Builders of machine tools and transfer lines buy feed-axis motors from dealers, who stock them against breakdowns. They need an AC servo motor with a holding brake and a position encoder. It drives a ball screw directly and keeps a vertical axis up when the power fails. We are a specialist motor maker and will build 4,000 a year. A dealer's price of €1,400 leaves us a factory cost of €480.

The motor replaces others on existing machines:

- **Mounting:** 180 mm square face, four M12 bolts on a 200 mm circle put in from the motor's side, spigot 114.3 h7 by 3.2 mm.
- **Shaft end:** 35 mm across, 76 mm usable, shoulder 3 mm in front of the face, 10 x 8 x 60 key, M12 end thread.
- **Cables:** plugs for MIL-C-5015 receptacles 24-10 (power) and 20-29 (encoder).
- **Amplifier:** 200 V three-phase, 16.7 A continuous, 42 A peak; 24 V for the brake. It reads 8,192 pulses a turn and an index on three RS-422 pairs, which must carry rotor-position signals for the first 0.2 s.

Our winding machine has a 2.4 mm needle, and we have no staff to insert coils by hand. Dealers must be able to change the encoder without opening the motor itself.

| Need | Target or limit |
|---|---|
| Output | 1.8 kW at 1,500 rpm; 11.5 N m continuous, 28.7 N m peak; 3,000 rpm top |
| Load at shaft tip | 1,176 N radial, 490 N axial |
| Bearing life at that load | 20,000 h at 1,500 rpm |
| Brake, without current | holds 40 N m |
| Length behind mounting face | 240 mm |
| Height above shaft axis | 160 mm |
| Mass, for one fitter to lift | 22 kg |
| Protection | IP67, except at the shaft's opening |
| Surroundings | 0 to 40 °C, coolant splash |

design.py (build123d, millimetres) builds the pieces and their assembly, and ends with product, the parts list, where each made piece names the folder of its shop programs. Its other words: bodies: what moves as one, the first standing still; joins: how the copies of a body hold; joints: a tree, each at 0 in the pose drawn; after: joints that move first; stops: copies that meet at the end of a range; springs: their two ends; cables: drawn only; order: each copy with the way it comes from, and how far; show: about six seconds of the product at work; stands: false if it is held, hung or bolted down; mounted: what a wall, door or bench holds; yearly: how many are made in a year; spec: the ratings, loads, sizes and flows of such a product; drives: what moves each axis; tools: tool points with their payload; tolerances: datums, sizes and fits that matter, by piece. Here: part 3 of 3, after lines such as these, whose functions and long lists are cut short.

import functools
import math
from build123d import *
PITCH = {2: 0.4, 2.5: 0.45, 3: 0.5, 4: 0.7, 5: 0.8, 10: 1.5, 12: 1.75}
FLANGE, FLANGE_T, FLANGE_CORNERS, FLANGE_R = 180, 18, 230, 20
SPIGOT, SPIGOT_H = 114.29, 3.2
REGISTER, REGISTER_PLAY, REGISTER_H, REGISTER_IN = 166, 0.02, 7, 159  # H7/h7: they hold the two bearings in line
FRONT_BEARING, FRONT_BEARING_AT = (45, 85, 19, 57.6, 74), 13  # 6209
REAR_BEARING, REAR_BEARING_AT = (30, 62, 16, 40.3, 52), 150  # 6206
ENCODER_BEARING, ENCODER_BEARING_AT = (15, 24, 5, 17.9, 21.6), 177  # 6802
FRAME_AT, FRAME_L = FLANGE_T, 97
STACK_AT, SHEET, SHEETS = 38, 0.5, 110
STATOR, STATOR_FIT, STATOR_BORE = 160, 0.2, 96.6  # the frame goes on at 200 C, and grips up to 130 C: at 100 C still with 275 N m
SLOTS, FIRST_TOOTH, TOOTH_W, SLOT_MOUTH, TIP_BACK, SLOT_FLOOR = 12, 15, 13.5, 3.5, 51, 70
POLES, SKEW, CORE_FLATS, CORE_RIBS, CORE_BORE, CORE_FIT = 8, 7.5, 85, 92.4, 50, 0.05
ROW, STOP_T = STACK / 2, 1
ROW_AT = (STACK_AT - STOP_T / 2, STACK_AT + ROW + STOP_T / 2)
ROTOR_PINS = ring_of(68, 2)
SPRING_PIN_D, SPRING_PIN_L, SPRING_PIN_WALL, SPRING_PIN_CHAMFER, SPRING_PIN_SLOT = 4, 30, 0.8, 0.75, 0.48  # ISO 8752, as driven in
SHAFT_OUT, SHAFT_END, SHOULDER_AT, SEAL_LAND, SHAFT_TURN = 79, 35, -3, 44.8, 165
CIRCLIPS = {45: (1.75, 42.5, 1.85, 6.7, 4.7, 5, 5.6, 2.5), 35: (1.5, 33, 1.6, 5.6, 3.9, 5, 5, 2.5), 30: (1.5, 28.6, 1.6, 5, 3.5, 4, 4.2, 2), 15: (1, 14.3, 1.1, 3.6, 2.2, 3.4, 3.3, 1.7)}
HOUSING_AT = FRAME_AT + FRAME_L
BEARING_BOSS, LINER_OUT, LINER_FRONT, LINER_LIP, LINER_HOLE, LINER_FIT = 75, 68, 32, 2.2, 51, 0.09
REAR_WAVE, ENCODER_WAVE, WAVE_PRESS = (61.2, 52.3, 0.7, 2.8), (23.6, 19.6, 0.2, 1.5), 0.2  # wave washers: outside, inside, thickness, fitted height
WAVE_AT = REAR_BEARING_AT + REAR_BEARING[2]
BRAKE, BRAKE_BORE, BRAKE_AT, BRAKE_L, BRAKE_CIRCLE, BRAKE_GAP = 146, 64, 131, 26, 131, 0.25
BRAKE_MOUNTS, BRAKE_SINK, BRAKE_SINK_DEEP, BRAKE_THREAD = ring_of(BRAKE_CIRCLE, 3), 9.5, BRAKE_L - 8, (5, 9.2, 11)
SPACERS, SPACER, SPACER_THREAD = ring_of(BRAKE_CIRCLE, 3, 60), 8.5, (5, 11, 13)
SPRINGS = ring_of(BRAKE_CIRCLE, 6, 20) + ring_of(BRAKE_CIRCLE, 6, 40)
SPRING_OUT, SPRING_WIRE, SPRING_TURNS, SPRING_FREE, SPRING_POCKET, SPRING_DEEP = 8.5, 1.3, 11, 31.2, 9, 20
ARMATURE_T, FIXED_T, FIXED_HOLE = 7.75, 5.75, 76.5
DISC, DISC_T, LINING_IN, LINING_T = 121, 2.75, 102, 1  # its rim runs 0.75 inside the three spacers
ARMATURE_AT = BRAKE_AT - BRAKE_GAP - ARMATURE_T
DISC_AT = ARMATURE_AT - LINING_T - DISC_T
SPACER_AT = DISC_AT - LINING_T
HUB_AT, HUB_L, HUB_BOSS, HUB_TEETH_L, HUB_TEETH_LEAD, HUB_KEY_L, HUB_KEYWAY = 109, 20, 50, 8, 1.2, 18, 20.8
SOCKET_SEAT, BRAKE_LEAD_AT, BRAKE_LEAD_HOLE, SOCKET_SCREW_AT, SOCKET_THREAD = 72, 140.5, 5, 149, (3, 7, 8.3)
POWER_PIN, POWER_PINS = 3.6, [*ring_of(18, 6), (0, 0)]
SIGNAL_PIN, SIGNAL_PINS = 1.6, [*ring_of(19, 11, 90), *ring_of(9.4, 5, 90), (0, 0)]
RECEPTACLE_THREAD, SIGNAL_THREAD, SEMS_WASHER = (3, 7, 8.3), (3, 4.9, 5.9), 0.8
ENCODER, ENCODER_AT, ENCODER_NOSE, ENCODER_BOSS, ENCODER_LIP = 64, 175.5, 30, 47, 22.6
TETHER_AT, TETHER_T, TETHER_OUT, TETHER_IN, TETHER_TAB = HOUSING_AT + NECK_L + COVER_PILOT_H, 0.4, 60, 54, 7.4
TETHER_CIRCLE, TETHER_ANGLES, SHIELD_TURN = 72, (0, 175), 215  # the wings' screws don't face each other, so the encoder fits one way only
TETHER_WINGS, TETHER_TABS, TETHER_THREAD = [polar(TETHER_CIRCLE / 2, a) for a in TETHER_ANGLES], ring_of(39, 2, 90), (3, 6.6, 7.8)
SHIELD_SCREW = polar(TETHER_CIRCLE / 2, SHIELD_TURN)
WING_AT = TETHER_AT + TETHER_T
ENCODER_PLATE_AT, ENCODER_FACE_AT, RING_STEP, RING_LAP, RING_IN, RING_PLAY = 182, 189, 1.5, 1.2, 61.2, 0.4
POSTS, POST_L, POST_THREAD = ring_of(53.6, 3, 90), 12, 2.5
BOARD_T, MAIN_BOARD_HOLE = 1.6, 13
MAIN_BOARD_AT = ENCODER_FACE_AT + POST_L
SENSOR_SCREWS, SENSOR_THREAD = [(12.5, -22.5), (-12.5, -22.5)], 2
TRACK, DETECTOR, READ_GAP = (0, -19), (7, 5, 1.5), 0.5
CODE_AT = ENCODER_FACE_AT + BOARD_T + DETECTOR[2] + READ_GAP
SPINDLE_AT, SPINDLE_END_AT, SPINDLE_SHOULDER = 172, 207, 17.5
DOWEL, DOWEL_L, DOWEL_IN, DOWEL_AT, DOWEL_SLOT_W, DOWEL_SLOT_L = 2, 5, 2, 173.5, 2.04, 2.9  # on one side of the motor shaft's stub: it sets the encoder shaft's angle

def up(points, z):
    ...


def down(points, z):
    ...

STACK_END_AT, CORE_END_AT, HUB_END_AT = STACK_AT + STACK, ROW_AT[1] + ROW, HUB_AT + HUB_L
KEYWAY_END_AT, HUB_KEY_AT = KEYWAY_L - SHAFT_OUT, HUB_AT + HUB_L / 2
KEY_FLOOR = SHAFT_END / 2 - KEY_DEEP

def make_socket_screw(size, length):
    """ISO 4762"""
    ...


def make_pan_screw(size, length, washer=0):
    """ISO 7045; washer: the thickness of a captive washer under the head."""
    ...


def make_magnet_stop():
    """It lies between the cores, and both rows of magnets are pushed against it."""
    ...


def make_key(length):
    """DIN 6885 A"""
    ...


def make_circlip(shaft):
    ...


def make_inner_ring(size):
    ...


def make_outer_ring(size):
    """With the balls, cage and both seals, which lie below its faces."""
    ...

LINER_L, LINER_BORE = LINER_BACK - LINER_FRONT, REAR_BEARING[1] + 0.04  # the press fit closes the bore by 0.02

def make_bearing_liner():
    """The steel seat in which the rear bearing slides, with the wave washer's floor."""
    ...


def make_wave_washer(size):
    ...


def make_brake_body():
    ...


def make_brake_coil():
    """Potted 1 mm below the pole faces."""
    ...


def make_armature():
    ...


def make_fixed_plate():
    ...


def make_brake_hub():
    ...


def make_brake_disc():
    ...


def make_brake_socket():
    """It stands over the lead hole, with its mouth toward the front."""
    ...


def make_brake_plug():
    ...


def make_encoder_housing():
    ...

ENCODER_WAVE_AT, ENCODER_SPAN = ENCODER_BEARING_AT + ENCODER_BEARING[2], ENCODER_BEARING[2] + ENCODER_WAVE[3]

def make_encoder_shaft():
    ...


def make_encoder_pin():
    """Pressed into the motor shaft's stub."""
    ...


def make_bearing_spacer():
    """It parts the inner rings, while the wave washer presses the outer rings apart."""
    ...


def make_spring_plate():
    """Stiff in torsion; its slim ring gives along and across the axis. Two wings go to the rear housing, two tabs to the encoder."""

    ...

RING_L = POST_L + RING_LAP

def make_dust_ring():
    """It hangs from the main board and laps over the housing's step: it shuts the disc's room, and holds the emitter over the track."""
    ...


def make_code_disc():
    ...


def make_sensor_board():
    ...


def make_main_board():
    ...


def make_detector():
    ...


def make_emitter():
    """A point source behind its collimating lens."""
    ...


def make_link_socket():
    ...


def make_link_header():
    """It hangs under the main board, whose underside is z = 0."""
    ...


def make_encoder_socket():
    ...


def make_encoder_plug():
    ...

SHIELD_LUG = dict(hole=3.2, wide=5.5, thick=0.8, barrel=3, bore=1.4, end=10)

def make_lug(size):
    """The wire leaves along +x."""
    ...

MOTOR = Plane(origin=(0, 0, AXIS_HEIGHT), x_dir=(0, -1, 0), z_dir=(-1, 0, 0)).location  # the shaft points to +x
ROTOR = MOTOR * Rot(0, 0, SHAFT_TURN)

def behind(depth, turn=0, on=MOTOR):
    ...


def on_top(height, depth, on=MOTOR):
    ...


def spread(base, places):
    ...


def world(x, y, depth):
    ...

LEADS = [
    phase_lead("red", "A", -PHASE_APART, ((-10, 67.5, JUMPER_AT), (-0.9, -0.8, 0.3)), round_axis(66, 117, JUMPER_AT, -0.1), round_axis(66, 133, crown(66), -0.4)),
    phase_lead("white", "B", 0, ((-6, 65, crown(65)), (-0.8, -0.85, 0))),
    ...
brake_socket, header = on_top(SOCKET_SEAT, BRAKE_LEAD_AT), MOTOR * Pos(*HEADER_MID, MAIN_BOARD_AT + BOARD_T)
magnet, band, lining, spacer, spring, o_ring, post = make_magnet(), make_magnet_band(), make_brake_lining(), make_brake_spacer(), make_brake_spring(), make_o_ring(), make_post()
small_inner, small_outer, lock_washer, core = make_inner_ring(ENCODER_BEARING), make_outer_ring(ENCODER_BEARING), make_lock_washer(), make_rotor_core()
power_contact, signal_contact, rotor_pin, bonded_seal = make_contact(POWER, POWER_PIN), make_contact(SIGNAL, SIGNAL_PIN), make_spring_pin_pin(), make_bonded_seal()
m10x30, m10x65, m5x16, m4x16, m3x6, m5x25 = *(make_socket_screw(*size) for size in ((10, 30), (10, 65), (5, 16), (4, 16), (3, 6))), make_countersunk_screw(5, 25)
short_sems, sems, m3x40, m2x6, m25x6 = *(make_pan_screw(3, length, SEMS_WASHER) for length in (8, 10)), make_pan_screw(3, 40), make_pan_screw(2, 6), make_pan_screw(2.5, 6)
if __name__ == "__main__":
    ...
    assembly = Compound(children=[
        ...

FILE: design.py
        behind(CORE_END_AT, SKEW / 2, ROTOR) * Rot(180, 0, 0) * core,  # Rotor core-2
        behind(ROW_AT[0] + ROW, SKEW / 2, ROTOR) * make_magnet_stop(),  # Magnet stop-1
        *[place * rotor_pin for place in spread(behind(0, SKEW / 2, ROTOR), up(ROTOR_PINS, STACK_AT + ROW + SPRING_PIN_L / 2))],  # Rotor pin
        *[behind(ROW_AT[row], SKEW * row + 360 / POLES * k, ROTOR) * magnet for row in range(2) for k in range(POLES)],  # Magnet
        *[behind(ROW_AT[row], SKEW * row, ROTOR) * band for row in range(2)],  # Magnet band
        behind(FRONT_BEARING_AT) * make_inner_ring(FRONT_BEARING),  # Front bearing inner ring-1
        behind(FRONT_BEARING_AT) * make_outer_ring(FRONT_BEARING),  # Front bearing outer ring-1
        behind(FRONT_BEARING_AT - CIRCLIPS[45][0], 0, ROTOR) * make_circlip(45),  # Front circlip-1
        behind(REAR_BEARING_AT) * make_inner_ring(REAR_BEARING),  # Rear bearing inner ring-1
        behind(REAR_BEARING_AT) * make_outer_ring(REAR_BEARING),  # Rear bearing outer ring-1
        behind(WAVE_AT, 0, ROTOR) * make_circlip(30),  # Rear circlip-1
        behind(WAVE_AT) * make_wave_washer(REAR_WAVE),  # Wave washer-1
        behind(HOUSING_AT + LINER_FRONT) * make_bearing_liner(),  # Bearing liner-1
        on_top(KEY_FLOOR, HUB_KEY_AT, ROTOR) * make_key(HUB_KEY_L),  # Hub key-1
        behind(HUB_AT, 90, ROTOR) * make_brake_hub(),  # Brake hub-1
        behind(HUB_END_AT, 0, ROTOR) * make_circlip(35),  # Hub circlip-1
        behind(DISC_AT, 90, ROTOR) * make_brake_disc(),  # Brake disc-1
        behind(SPACER_AT) * lining,  # Brake lining-1
        behind(DISC_AT + DISC_T) * lining,  # Brake lining-2
        behind(BRAKE_AT) * make_brake_body(),  # Brake body-1
        behind(BRAKE_AT + 1) * make_brake_coil(),  # Brake coil-1
        behind(ARMATURE_AT) * make_armature(),  # Armature-1
        behind(SPACER_AT - FIXED_T) * make_fixed_plate(),  # Fixed plate-1
        *[place * spacer for place in spread(MOTOR, up(SPACERS, SPACER_AT))],  # Brake spacer
        *[place * spring for place in spread(MOTOR, up(SPRINGS, BRAKE_AT - BRAKE_GAP))],  # Brake spring
        *[place * m5x25 for place in spread(MOTOR, down(SPACERS, SPACER_AT - FIXED_T))],  # Plate screw
        *[place * m5x16 for place in spread(MOTOR, down(BRAKE_MOUNTS, BRAKE_AT + BRAKE_SINK_DEEP))],  # Brake screw
        brake_socket * make_brake_socket(),  # Brake socket-1
        brake_socket * make_brake_plug(),  # Brake plug-1
        on_top(SOCKET_SEAT + 2, SOCKET_SCREW_AT) * make_pan_screw(3, 8),  # Socket screw-1
        behind(ENCODER_AT) * make_encoder_housing(),  # Encoder housing-1
        behind(SPINDLE_AT, 0, ROTOR) * make_encoder_shaft(),  # Encoder shaft-1
        on_top(DOWEL_IN, DOWEL_AT, ROTOR) * make_encoder_pin(),  # Encoder pin-1
        *[behind(ENCODER_BEARING_AT + ENCODER_SPAN * k) * small_inner for k in range(2)],  # Encoder bearing inner ring
        *[behind(ENCODER_BEARING_AT + ENCODER_SPAN * k) * small_outer for k in range(2)],  # Encoder bearing outer ring
        behind(ENCODER_WAVE_AT) * make_bearing_spacer(),  # Bearing spacer-1
        behind(ENCODER_WAVE_AT) * make_wave_washer(ENCODER_WAVE),  # Encoder wave washer-1
        behind(ENCODER_BEARING_AT - CIRCLIPS[15][0]) * make_circlip(15),  # Encoder circlip-1
        behind(CODE_AT) * make_code_disc(),  # Code disc-1
        behind(SPINDLE_END_AT) * make_socket_screw(4, 30),  # Centre screw-1
        behind(TETHER_AT) * make_spring_plate(),  # Spring plate-1
        *[place * m3x6 for place in spread(MOTOR, down(TETHER_TABS, TETHER_AT))],  # Tab screw
        *[place * m3x6 for place in spread(MOTOR, up(TETHER_WINGS, WING_AT))],  # Wing screw
        MOTOR * Location((*SHIELD_SCREW, TETHER_AT), (0, 0, SHIELD_TURN + 90)) * make_lug(SHIELD_LUG),  # Shield lug-1
        MOTOR * Pos(*SHIELD_SCREW, TETHER_AT + SHIELD_LUG["thick"]) * m3x6,  # Shield screw-1
        behind(ENCODER_FACE_AT) * make_sensor_board(),  # Sensor board-1
        MOTOR * Pos(*TRACK, ENCODER_FACE_AT + BOARD_T) * make_detector(),  # Detector-1
        behind(ENCODER_FACE_AT + BOARD_T) * make_link_socket(),  # Link socket-1
        behind(MAIN_BOARD_AT) * make_link_header(),  # Link header-1
        *[place * m2x6 for place in spread(MOTOR, up(SENSOR_SCREWS, ENCODER_FACE_AT + BOARD_T))],  # Sensor screw
        *[place * post for place in spread(MOTOR, up(POSTS, ENCODER_FACE_AT))],  # Board post
        behind(MAIN_BOARD_AT - RING_L) * make_dust_ring(),  # Dust ring-1
        MOTOR * down([TRACK], MAIN_BOARD_AT)[0] * make_emitter(),  # Emitter-1
        behind(MAIN_BOARD_AT) * make_main_board(),  # Main board-1
        *[place * m25x6 for place in spread(MOTOR, up(POSTS, MAIN_BOARD_AT + BOARD_T))],  # Board screw
        header * make_encoder_socket(),  # Encoder socket-1
        header * make_encoder_plug(),  # Encoder plug-1
    ])


# ---------------------------------------------------------------- product

def copies(name, count):
    return [f"{name}-{k + 1}" for k in range(count)]


def made(name, material, finish, **more):
    return {name: {"folder": name.lower().replace(" ", "_"), "material": material, "finish": finish, **more}}


def bought(name, what, material, finish, grams, **more):
    return {name: {"bought": what, "material": material, "finish": finish, "grams": grams, **more}}


def screw(name, what, finish="blackened steel"):
    return {name: {"bought": what, "finish": finish}}


def thread(male, d, start, end):
    return {"male": male, "d": d, "pitch": PITCH[d], "from": [0, 0, start], "to": [0, 0, end]}


YELLOW_ZINC = "#c9b570 zinc steel"


def sems_screw(name, length, size=3, washer="spring"):
    grams = round((0.055 + 0.005 * length) * size**2, 1)
    return bought(name, f"cross-recessed pan head sems screw M{size}x{length} with captive {washer} washer", "steel", YELLOW_ZINC, grams, threads=[thread(True, size, 0, SEMS_WASHER - length)])


def bearing(name, what, inner_grams, outer_grams):
    return bought(f"{name} inner ring", what, "bearing steel 100Cr6", "steel", inner_grams) | bought(f"{name} outer ring", what, "bearing steel 100Cr6", "steel", outer_grams)


def circlip(name, shaft, grams):
    thick, floor, wide, *_ = CIRCLIPS[shaft]
    return bought(name, f"shaft circlip DIN 471 {shaft} x {thick}, groove {floor} x {wide}", "spring steel", "blackened spring steel", grams, flexible=True)


def receptacle(name, what, finish, grams):
    return (bought(f"{name} receptacle", what, "aluminium", finish, grams[0]) | bought(f"{name} insert", what, "rubber CR", "#23262a plastic", grams[1])
            | bought(f"{name} contact", what, "brass", "silver", grams[2]))


FRONT, REAR, ABOVE = [1, 0, 0], [-1, 0, 0], [0, 0, 1]
KEYWAY_SIDE = [0, math.sin(math.radians(SHAFT_TURN)), math.cos(math.radians(SHAFT_TURN))]


def put(names, way=None, travel=None, **more):
    return {"put": [names] if isinstance(names, str) else names, **({"from": way, "travel": travel} if way else {}), **more}


LAMINATIONS, MAGNETS, COILS, CORES = copies("Lamination", SHEETS), copies("Magnet", 2 * POLES), copies("Stator coil", SLOTS), copies("Rotor core", 2)
POWER_PARTS = ["Power receptacle-1", "Power insert-1", *copies("Power contact", len(POWER_PINS))]
SIGNAL_PARTS = ["Encoder receptacle-1", "Encoder insert-1", *copies("Encoder contact", len(SIGNAL_PINS))]
BLACK = "#1c1f1f gloss paint"
# Screws without a spring washer, by the piece that they go into
LOCKED = {"Frame-1": [("Flange screw", 4), ("Box screw", 2)], "Flange-1": [("Retainer screw", 4)], "Rear housing-1": [("Brake screw", 3), ("Cover screw", 4), ("Wing screw", 2), ("Shield screw", 1)],
          "Brake body-1": [("Plate screw", 3), ("Socket screw", 1)], "Shaft-1": [("Centre screw", 1)], "Encoder housing-1": [("Tab screw", 2), ("Sensor screw", 2), ("Board post", 3)]}

product = {
    "name": "AC servo motor, 1.8 kW, with holding brake and encoder",
    "yearly": 4000,
    "pieces": {
        **made("Flange", "aluminium A380", "machined aluminium"),
        **made("Bearing retainer", "aluminium A380", "cast aluminium"),
        **made("Frame", "aluminium 6063-T6", BLACK),
        **made("Rear housing", "aluminium A380", BLACK),
        **made("Encoder cover", "aluminium A380", BLACK),
        **made("Connector box", "aluminium A380", BLACK),
        **made("Lid", "steel DC01", BLACK),
        **made("Label", "PET", "white plastic"),
        **made("Box gasket", "rubber NBR", "black rubber"),
        **made("Lid gasket", "rubber NBR", "black rubber"),
        **made("Cover gasket", "rubber NBR", "black rubber"),
        **made("Lead bush", "silicone", "grey rubber"),
        **made("Lamination", "electrical steel M400-50A", "grey steel"),
        **made("End insulator", "PBT-GF30 V0", "black plastic"),
        **made("Slot wedge", "PET", "#e8e2c8 plastic"),
        **made("Phase separator", "PET", "#e8e2c8 plastic"),
        **made("Shaft", "steel C45", "ground steel"),
        **made("Rotor core", "sintered steel", "steel"),
        **made("Magnet stop", "stainless steel 304", "stainless steel"),
        **made("Bearing liner", "steel C45", "steel"),
        **made("Brake body", "mild steel S235", "zinc steel"),
        **made("Armature", "mild steel S235", "steel"),
        **made("Fixed plate", "mild steel S235", "steel"),
        **made("Brake spacer", "free-cutting steel 11SMnPb30", "steel"),
        **made("Brake spring", "spring steel", "steel"),
        **made("Brake disc", "mild steel S235", "steel"),
        **made("Brake hub", "steel C45", "steel"),
        **made("Encoder housing", "aluminium 6061-T6", "aluminium"),
        **made("Encoder shaft", "stainless steel 303", "stainless steel"),
        **made("Bearing spacer", "stainless steel 303", "stainless steel"),
        **made("Spring plate", "stainless spring steel 301", "stainless steel"),
        **made("Dust ring", "PC", "black plastic"),
        **made("Sensor board", "FR4", "green plastic"),
        **made("Main board", "FR4", "green plastic"),
        **bought("Stator coil", "enamelled copper wire 0.95, class F: motor winding of 90 turns, 4.2 A", "copper", "copper", 102),
        **bought("Rotor pin", "slotted spring pin ISO 8752 4 x 30, heavy duty, 11.24 kN", "spring steel", "oiled spring steel", 1.77),
        **bought("Slot liner", "creased slot liner, aramid paper 0.3", "aramid paper", "#efe6cf paper", 1),
        **bought("Magnet", "crowned rotor magnet NdFeB N38SH, 30 x 27.5 x 4.5", "neodymium magnet", "nickel", 21.6),

        **bought("Magnet band", "glass-fibre banding tape with epoxy, 27.5 wide", "glass fibre", "#c8c49a plastic", 7.3),
        **bought("Brake coil", "enamelled copper wire 0.475: potted brake coil of 970 turns, 24 V 18.5 W", "copper", "#8a4a22 plastic", 540),
        **bought("Brake lining", "holding-brake lining 121 x 102, asbestos-free, static friction 0.45 or more to 150 C, ground to 1 +-0.02 with its bonding film", "friction compound", "#4a4036 plastic", 7.5),
        **bearing("Front bearing", "sealed deep groove ball bearing 6209-2RS, 45 x 85 x 19", 135, 280),
        **bearing("Rear bearing", "sealed deep groove ball bearing 6206-2RS, 30 x 62 x 16", 62, 138),
        **bearing("Encoder bearing", "shielded deep groove ball bearing 6802-ZZ, 15 x 24 x 5", 2.5, 4.5),
        **bought("Wave washer", "wave spring washer for bearing 6206, 61.2 x 52.3 x 0.7, 4.6 high, 120 N at 2.8", "spring steel", "bright steel", 4.6, flexible=True),
        **bought("Encoder wave washer", "wave spring washer for bearing 6802, 23.6 x 19.6 x 0.2, 2.4 high, 10 N at 1.5", "spring steel", "bright steel", 0.2, flexible=True),
        **circlip("Front circlip", 45, 7.2), **circlip("Hub circlip", 35, 4.1), **circlip("Rear circlip", 30, 3.2), **circlip("Encoder circlip", 15, 0.7),
        **bought("Output key", "parallel key DIN6885 A 10 x 8 x 60, steel C45", "steel C45", "bright steel", 36),
        **bought("Hub key", "parallel key DIN6885 A 10 x 8 x 18, steel C45", "steel C45", "bright steel", 10),
        **bought("Encoder pin", "hardened dowel pin 2 m6 x 5", "steel", "bright steel", 0.1),
        **bought("O-ring", "O-ring 160 x 2, NBR 70, drawn stretched on its 163 groove", "rubber NBR", "black rubber", 2),
        **receptacle("Power", "sealed circular connector MS3102E24-10P, IP67, resilient insert, conductive olive plating, 7 pins, 500 V 46 A", "#4f564d plating", (30, 9, 2.4)),
        **receptacle("Encoder", "sealed circular connector MS3102E20-29P, IP67, resilient insert, conductive olive plating, 17 pins, 500 V 13 A: inlet of the 5 V supply, and outlet of the signals", "#66776c plating", (22, 7, 0.5)),
        **bought("Power gasket", "flange gasket for shell size 24", "rubber NBR", "black rubber", 1.2),
        **bought("Encoder gasket", "flange gasket for shell size 20", "rubber NBR", "black rubber", 1),
        **bought("Earth lug", "bare ring terminal 2.5 mm2, M4", "copper, tinned", "tin", 1.2), **bought("Shield lug", "bare ring terminal 0.5 mm2, M3", "copper, tinned", "tin", 0.4),
        **bought("Brake socket", "keyed 2-pole socket with screw ear, 50 V 3 A", "PA6", "white plastic", 0.9),
        **bought("Brake plug", "keyed 2-pole plug with friction lock, 50 V 3 A", "PA6", "white plastic", 0.5),
        **bought("Encoder socket", "keyed 8-pole board socket JST S8B-PH-K-S, side entry", "PA6", "white plastic", 0.6),
        **bought("Encoder plug", "keyed 8-pole plug JST PHR-8 with friction lock", "PA6", "white plastic", 0.5),
        **bought("Code disc", "chrome-on-glass code disc 45 x 14 x 1, 2048 lines, index, and U, V, W tracks for 8 poles", "glass", "clear", 3.6),
        **bought("Detector", "phased-array encoder sensor, differential, with LED control: A, B (4-fold, 8192 pulses), index, U, V, W; 5 V, to 120 C", "epoxy", "black plastic", 0.1),
        **bought("Emitter", "point-source infrared LED with collimating lens, 850 nm, beam 4 wide and parallel within 1.5 degrees, 50 mA, to 125 C", "epoxy", "clear", 0.3),
        **bought("Link socket", "9-pole board socket, 1.27 pitch, surface mount, to 125 C", "PA6", "black plastic", 0.2),
        **bought("Link header", "9-pole stacking header, 1.27 pitch, boards 10.4 apart, to 125 C", "PA6", "black plastic", 0.3),
        **bought("Board post", "male-female hexagon standoff M2.5 x 12 + 6, 5 across flats, brass", "brass", "brass", 2.2, threads=[thread(True, POST_THREAD, 0, -6), thread(False, POST_THREAD, POST_L, POST_L - 6)]),
        **screw("Flange screw", "ISO4762 M10x30"), **screw("Housing screw", "ISO4762 M10x65"), **screw("Retainer screw", "ISO4762 M5x16"), **screw("Cover screw", "ISO4762 M4x16"),
        **bought("Lock washer", "spring lock washer M10, DIN 7980, square section, 10.2 x 16 x 2.5", "spring steel", "blackened steel", 2),
        **sems_screw("Foot screw", 10, 3, "toothed"), **sems_screw("Receptacle screw", 10, 3, "toothed"), **sems_screw("Earth screw", 8, 4, "toothed"), **sems_screw("Lid screw", 10), **sems_screw("Pad screw", 8),
        **bought("Box screw", "cross-recessed pan head screw M3x40, DIN 7985", "steel", YELLOW_ZINC, 2.1, threads=[thread(True, 3, 0, -40)]),
        **bought("Bonded seal", "self-centring bonded seal M3, 3.6 x 7.5 x 1, nitrile", "steel", YELLOW_ZINC, 0.2),
        **screw("Brake screw", "ISO4762 M5x16"), **screw("Plate screw", "ISO10642 M5x25"), **screw("Socket screw", "ISO7045 M3x8", "zinc steel"),
        **screw("Centre screw", "ISO4762 M4x30"), **screw("Tab screw", "ISO4762 M3x6"), **screw("Wing screw", "ISO4762 M3x6"), **screw("Shield screw", "ISO4762 M3x6"),
        **screw("Sensor screw", "ISO7045 M2x6", "zinc steel"), **screw("Board screw", "ISO7045 M2.5x6", "zinc steel"),
    },
    "bodies": {
        "housing": ["Frame-1"],
        # the lined disc also floats 0.1 along its spline when the brake is off
        "rotor": ["Shaft-1", "Output key-1", *CORES, "Magnet stop-1", *copies("Rotor pin", 2), *MAGNETS, *copies("Magnet band", 2), "Front bearing inner ring-1", "Front circlip-1", "Rear bearing inner ring-1", "Rear circlip-1",
                  "Hub key-1", "Brake hub-1", "Hub circlip-1", "Brake disc-1", *copies("Brake lining", 2),
                  "Encoder pin-1", "Encoder shaft-1", *copies("Encoder bearing inner ring", 2), "Bearing spacer-1", "Encoder circlip-1", "Code disc-1", "Centre screw-1"],
        "armature": ["Armature-1"],
    },
    "joins": [
        *[[a, b, "weld"] for a, b in zip(LAMINATIONS, LAMINATIONS[1:])],  # six laser seams, in the notches
        *[[name, "Frame-1", "press"] for name in LAMINATIONS],  # shrunk in
        *[[name, f"End insulator-{end}", "glue"] for name in COILS for end in (1, 2)],  # impregnating varnish
        *[[a, b, "glue"] for a, b in zip(copies("Slot liner", SLOTS), COILS)],
        *[[a, b, "glue"] for a, b in zip(copies("Slot wedge", SLOTS), copies("Slot liner", SLOTS))],
        *[[a, b, "glue"] for a, b in zip(copies("Phase separator", SLOTS), copies("Slot wedge", SLOTS))],
        *[[name, core, "press"] for core in CORES for name in ("Shaft-1", *copies("Rotor pin", 2))], ["Output key-1", "Shaft-1", "press"], ["Hub key-1", "Shaft-1", "press"], ["Encoder pin-1", "Shaft-1", "press"],
        *[[name, CORES[k // POLES], "glue"] for k, name in enumerate(MAGNETS)],
        *[[name, f"Magnet band-{1 + k // POLES}", "glue"] for k, name in enumerate(MAGNETS)],
        ["Front bearing inner ring-1", "Shaft-1", "press"], ["Rear bearing inner ring-1", "Shaft-1", "press"], ["Bearing liner-1", "Rear housing-1", "press"],
        ["Brake coil-1", "Brake body-1", "glue"], ["Brake lining-1", "Brake disc-1", "glue"], ["Brake lining-2", "Brake disc-1", "glue"],
        *[[name, "Encoder shaft-1", "press"] for name in copies("Encoder bearing inner ring", 2)],
        *[[name, "Encoder housing-1", "glue"] for name in copies("Encoder bearing outer ring", 2)],
        ["Code disc-1", "Encoder shaft-1", "glue"], ["Dust ring-1", "Main board-1", "glue"],
        ["Detector-1", "Sensor board-1", "solder"], ["Emitter-1", "Main board-1", "solder"], ["Encoder socket-1", "Main board-1", "solder"],
        ["Link socket-1", "Sensor board-1", "solder"], ["Link header-1", "Main board-1", "solder"],
        ["Brake plug-1", "Brake socket-1", "press"], ["Encoder plug-1", "Encoder socket-1", "press"],  # friction locks
        *[[name, part, "glue"] for part, screws in LOCKED.items() for kind in screws for name in copies(*kind)],  # threadlocker
        *[[a, b, "glue"] for a, b in zip(copies("Board screw", 3), copies("Board post", 3))],  # threadlocker
        ["Label-1", "Frame-1", "glue"], ["Lead bush-1", "Frame-1", "press"],
    ],
    "joints": [
        {"name": "shaft", "type": "hinge", "on": "housing", "moves": "rotor", "at": world(0, 0, FRONT_BEARING_AT), "axis": FRONT, "after": {"brake": BRAKE_GAP}},
        # Against 930 N of springs the coil, at 100 C and 21.6 V, pulls with 1560 N across a gap of 0.3, 1270 N across 0.4 and 980 N across 0.5: it lifts at twice the new gap.
        {"name": "brake", "type": "slide", "on": "housing", "moves": "armature", "at": world(0, 0, ARMATURE_AT), "axis": REAR, "range": [0, BRAKE_GAP]},
    ],
    "stops": [{"joint": "brake", "at": 0, "between": ["Armature-1", "Brake lining-2"]}, {"joint": "brake", "at": BRAKE_GAP, "between": ["Armature-1", "Brake body-1"]}],
    "springs": [{"copy": f"Brake spring-{k + 1}", "from": ["housing", world(x, y, BRAKE_AT + SPRING_DEEP)], "to": ["armature", world(x, y, BRAKE_AT - BRAKE_GAP)]} for k, (x, y) in enumerate(SPRINGS)],
    "drives": [{"joint": "shaft", "by": ["Stator coil-1", "Magnet-1"], "rated": 11.5, "peak": 28.7, "speed": 18000, "brake": True}],
    "tools": [{"on": "Shaft-1", "at": world(0, 0, -SHAFT_OUT), "payload_kg": 120}],  # the permitted radial load, 1176 N
    # Rails, all from the amplifier's cabinet. It holds their breaker and fuses, the overload trip, the brake's relay and surge suppressor, and the stop circuit, which cuts the phases and drops that relay.
    #   200 V three-phase, 16.7 A (42 A peak): power pins A, B, C for U, V, W, three 2.5 mm2 leads, four coils a phase in parallel, star point. Pin D: earth lead, lug, frame.
    #     Two screws with toothed washers, on bare seats and in bare threads, earth the box to the frame, and two more the receptacle's shell to the box.
    #   24 V, 0.77 A: power pins E, F, two 0.5 mm2 leads, keyed connector under the lid, brake coil.
    #   5 V, 0.2 A: encoder pins H, G, one pair, keyed plug, main board; through the stacking connector to the detector, which feeds the emitter. Pin J: the cable's shield, lug, rear housing.
    #     Pins A to F: three RS-422 pairs from the line driver. For 0.2 s after power-up they give the pole signals U, V, W, and then A, B and index.
    # The six leads in the box are 40 longer than drawn, for soldering, and lie folded there; each solder cup has a shrunk sleeve
    "cables": LEADS,
    "order": [
        put("Frame-1"),
        {"group": "stator", "steps": [
            put(LAMINATIONS[0]), *[put(name, REAR, 10) for name in LAMINATIONS[1:]],
            put(copies("Slot liner", SLOTS), REAR, 60), put("End insulator-1", FRONT, 20), put("End insulator-2", REAR, 20),
            put(COILS, in_place="wound"), put(copies("Slot wedge", SLOTS), REAR, 75), put(copies("Phase separator", SLOTS), REAR, 80)]},
        # The shrink fit draws the frame oval: once it is cold, its seats and end faces are finish-turned from the stator's bore.
        put("@stator", REAR, 100), put("Lead bush-1", ABOVE, 15),
        {"group": "front end", "steps": [
            put("Flange-1"), put("O-ring-1", REAR, 25), put(["Front bearing inner ring-1", "Front bearing outer ring-1"], FRONT, 45),
            {"group": "rotor", "steps": [
                put("Shaft-1"), put("Rotor core-1", REAR, 150), put(copies("Rotor pin", 2), REAR, 20), put("Magnet stop-1", REAR, 125), put("Rotor core-2", REAR, 125),
                put(MAGNETS[:POLES], FRONT, 130), put(MAGNETS[POLES:], REAR, 130),
                put("Magnet band-1", in_place="wound"), put("Magnet band-2", in_place="wound"),
                put("Hub key-1", KEYWAY_SIDE, 45), put("Encoder pin-1", KEYWAY_SIDE, 10),
                put("Brake hub-1", REAR, 85), put("Hub circlip-1", REAR, 65),
                # Now the rotor is balanced to G2.5, by drilling into the cores' two outer faces, and then magnetised; the holes are left off
                put(["Rear bearing inner ring-1", "Rear bearing outer ring-1"], REAR, 45), put("Rear circlip-1", REAR, 25)]},
            # a sleeve backs the front bearing's inner ring while the shaft goes in
            put("@rotor", REAR, 125), put("Front circlip-1", FRONT, 100), put("Bearing retainer-1", FRONT, 100), put(copies("Retainer screw", 4), FRONT, 30)]},
        put("@front end", FRONT, 175), put(copies("Flange screw", 4), FRONT, 50),
        {"group": "rear end", "steps": [
            put("Rear housing-1"), put("Bearing liner-1", FRONT, 70), put("Wave washer-1", FRONT, 70),
            {"group": "brake", "steps": [
                # the spacers are picked, from steps of 0.02, for a gap of 0.25 +-0.03
                put("Brake body-1"), put("Brake coil-1", FRONT, 25), put(copies("Brake spring", len(SPRINGS)), FRONT, 25), put(copies("Brake spacer", 3), FRONT, 15), put("Armature-1", FRONT, 20),
                {"group": "lined disc", "steps": [put("Brake disc-1"), put("Brake lining-1", FRONT, 10), put("Brake lining-2", REAR, 10)]},
                # a toothed mandrel centres the disc while the plate screws are tightened, and the springs then keep it there
                put("@lined disc", FRONT, 15), put("Fixed plate-1", FRONT, 15), put(copies("Plate screw", 3), FRONT, 30)]},
            put("@brake", FRONT, 55), put(copies("Brake screw", 3), FRONT, 60),
            put("Brake socket-1", ABOVE, 25), put("Socket screw-1", ABOVE, 30), put("Brake plug-1", path=[[5.5, 0, 0], [0, 0, 25]]), put("O-ring-2", FRONT, 15)]},
        # The motor stands shaft down, and the brake's leads go through the bush. Once the disc meets the hub, they take 24 V: that frees it, and the shaft is turned until the spline enters.
        put("@rear end", REAR, 85), put(copies("Lock washer", 4), REAR, 30), put(copies("Housing screw", 4), REAR, 90),
        put("Earth lug-1", ABOVE, 10), put("Earth screw-1", ABOVE, 15),
        put("Box gasket-1", ABOVE, 10), put("Connector box-1", ABOVE, 15), put(copies("Foot screw", 2), ABOVE, 45),
        put("Power gasket-1", ABOVE, 10), put(POWER_PARTS, ABOVE, 20), put(copies("Receptacle screw", 2), ABOVE, 35), put(copies("Bonded seal", 2), ABOVE, 25), put(copies("Box screw", 2), ABOVE, 65),
        put("Lid gasket-1", ABOVE, 10), put("Lid-1", ABOVE, 10), put(copies("Lid screw", 4), ABOVE, 20),
        {"group": "encoder", "steps": [
            put("Encoder housing-1"),
            {"group": "sensor", "steps": [put("Sensor board-1"), put("Detector-1", REAR, 5), put("Link socket-1", REAR, 8)]},
            put("@sensor", REAR, 10), put(copies("Sensor screw", 2), REAR, 12),
            {"group": "code wheel", "steps": [
                put("Encoder shaft-1"), put(["Encoder bearing inner ring-2", "Encoder bearing outer ring-2"], FRONT, 20), put("Bearing spacer-1", FRONT, 15), put("Encoder wave washer-1", FRONT, 15),
                put(["Encoder bearing inner ring-1", "Encoder bearing outer ring-1"], FRONT, 20), put("Encoder circlip-1", FRONT, 10),
                put("Code disc-1", REAR, 20)]},  # its track is centred within 0.005 under a microscope, its pole marks are set to the shaft's slot, and then the glue is cured by light
            put("@code wheel", REAR, 30), put("Spring plate-1", FRONT, 10), put(copies("Tab screw", 2), FRONT, 15),
            put(copies("Board post", 3), REAR, 15),
            {"group": "electronics", "steps": [put("Main board-1"), put("Emitter-1", FRONT, 8), put("Link header-1", FRONT, 8), put("Encoder socket-1", REAR, 8), put("Dust ring-1", FRONT, 10)]},
            put("@electronics", REAR, 20), put(copies("Board screw", 3), REAR, 15)]},
        # The encoder comes preset: its shaft is turned by the flats until the slot drops over the pin, and the brake stays on. Jigs have set the rotor cores to that pin, and the stator to the frame.
        # At the end of the line, U's rising edge must lie within 8 degrees of its place on the winding's voltage, which is 2 degrees of the shaft.
        put("@encoder", REAR, 20), put("Centre screw-1", REAR, 40), put(copies("Wing screw", 2), REAR, 40), put("Cover gasket-1", REAR, 45),
        put("Shield lug-1", REAR, 35), put("Shield screw-1", REAR, 40), put("Encoder plug-1", [0, 1, 0], 8),
        {"group": "cover", "steps": [put("Encoder cover-1"), put("Encoder gasket-1", ABOVE, 10), put(SIGNAL_PARTS, ABOVE, 20), put(copies("Pad screw", 4), ABOVE, 35)]},
        put("@cover", REAR, 45), put(copies("Cover screw", 4), REAR, 60),
        put("Output key-1", KEYWAY_SIDE, 10), put("Label-1", ABOVE, 5),
    ],
    "show": [
        {"move": {"brake": BRAKE_GAP}, "seconds": 0.5},
        {"move": {"shaft": 90}, "seconds": 0.7}, {"move": {"shaft": 180}, "seconds": 0.7},
        {"move": {"shaft": 900}, "seconds": 2, "steady": True}, {"move": {"shaft": 0}, "seconds": 2},
        {"move": {"brake": 0}, "seconds": 0.5},
    ],
    # The bands of the two faces that the machine's parts fit, of the two registers, and of the three shrink and press fits, which must grip when hot
    "tolerances": {
        "Shaft": {"features": [{"at": [0, -SHAFT_END / 2, -SHAFT_OUT / 2], "size": [0, 0.01]}]},
        "Flange": {"features": [{"at": [SPIGOT / 2, 0, -SPIGOT_H / 2], "size": [-0.015, 0.01]}, {"at": [(REGISTER - REGISTER_PLAY) / 2, 0, FLANGE_T + REGISTER_H - 1], "size": "js7"}]},
        "Rear housing": {"features": [{"at": [(REGISTER - REGISTER_PLAY) / 2, 0, 1 - REGISTER_H], "size": "js7"}]},
        "Frame": {"features": [{"at": [REGISTER / 2, 0, z], "size": "H7"} for z in (REGISTER_H - 1, FRAME_L - REGISTER_H + 1)]},
        "Lamination": {"features": [{"at": [(STATOR + STATOR_FIT) / 2, 0, SHEET / 2], "size": [0, 0.12]}]},  # a new die cuts it smallest
        "Rotor core": {"features": [{"at": [CORE_BORE / 2, 0, ROW / 2], "size": "JS7"}]},
        "Bearing liner": {"features": [{"at": [(LINER_OUT + LINER_FIT) / 2, 0, LINER_L / 2], "size": "js7"}]},
    },
    "stands": False,
    "mounted": ["Flange-1"],
    "spec": {
        "size": [298, 180, 233], "grams": 19700, "volts": 200, "watts": 1800, "ip": 67,  # but for the shaft's opening, which only the bearing's own seals shut
        "mates": [["Flange-1", "PCD 200"], ["Shaft-1", "M12"]],
        "loads": [{"on": "Shaft-1", "newtons": 1176, "way": [0, 0, -1], "at": world(0, 0, -SHAFT_OUT)}, {"on": "Shaft-1", "newtons": 490, "way": REAR, "at": world(0, 0, -SHAFT_OUT)},
                  {"joint": "shaft", "newton_metres": 28.7}],
    },
}
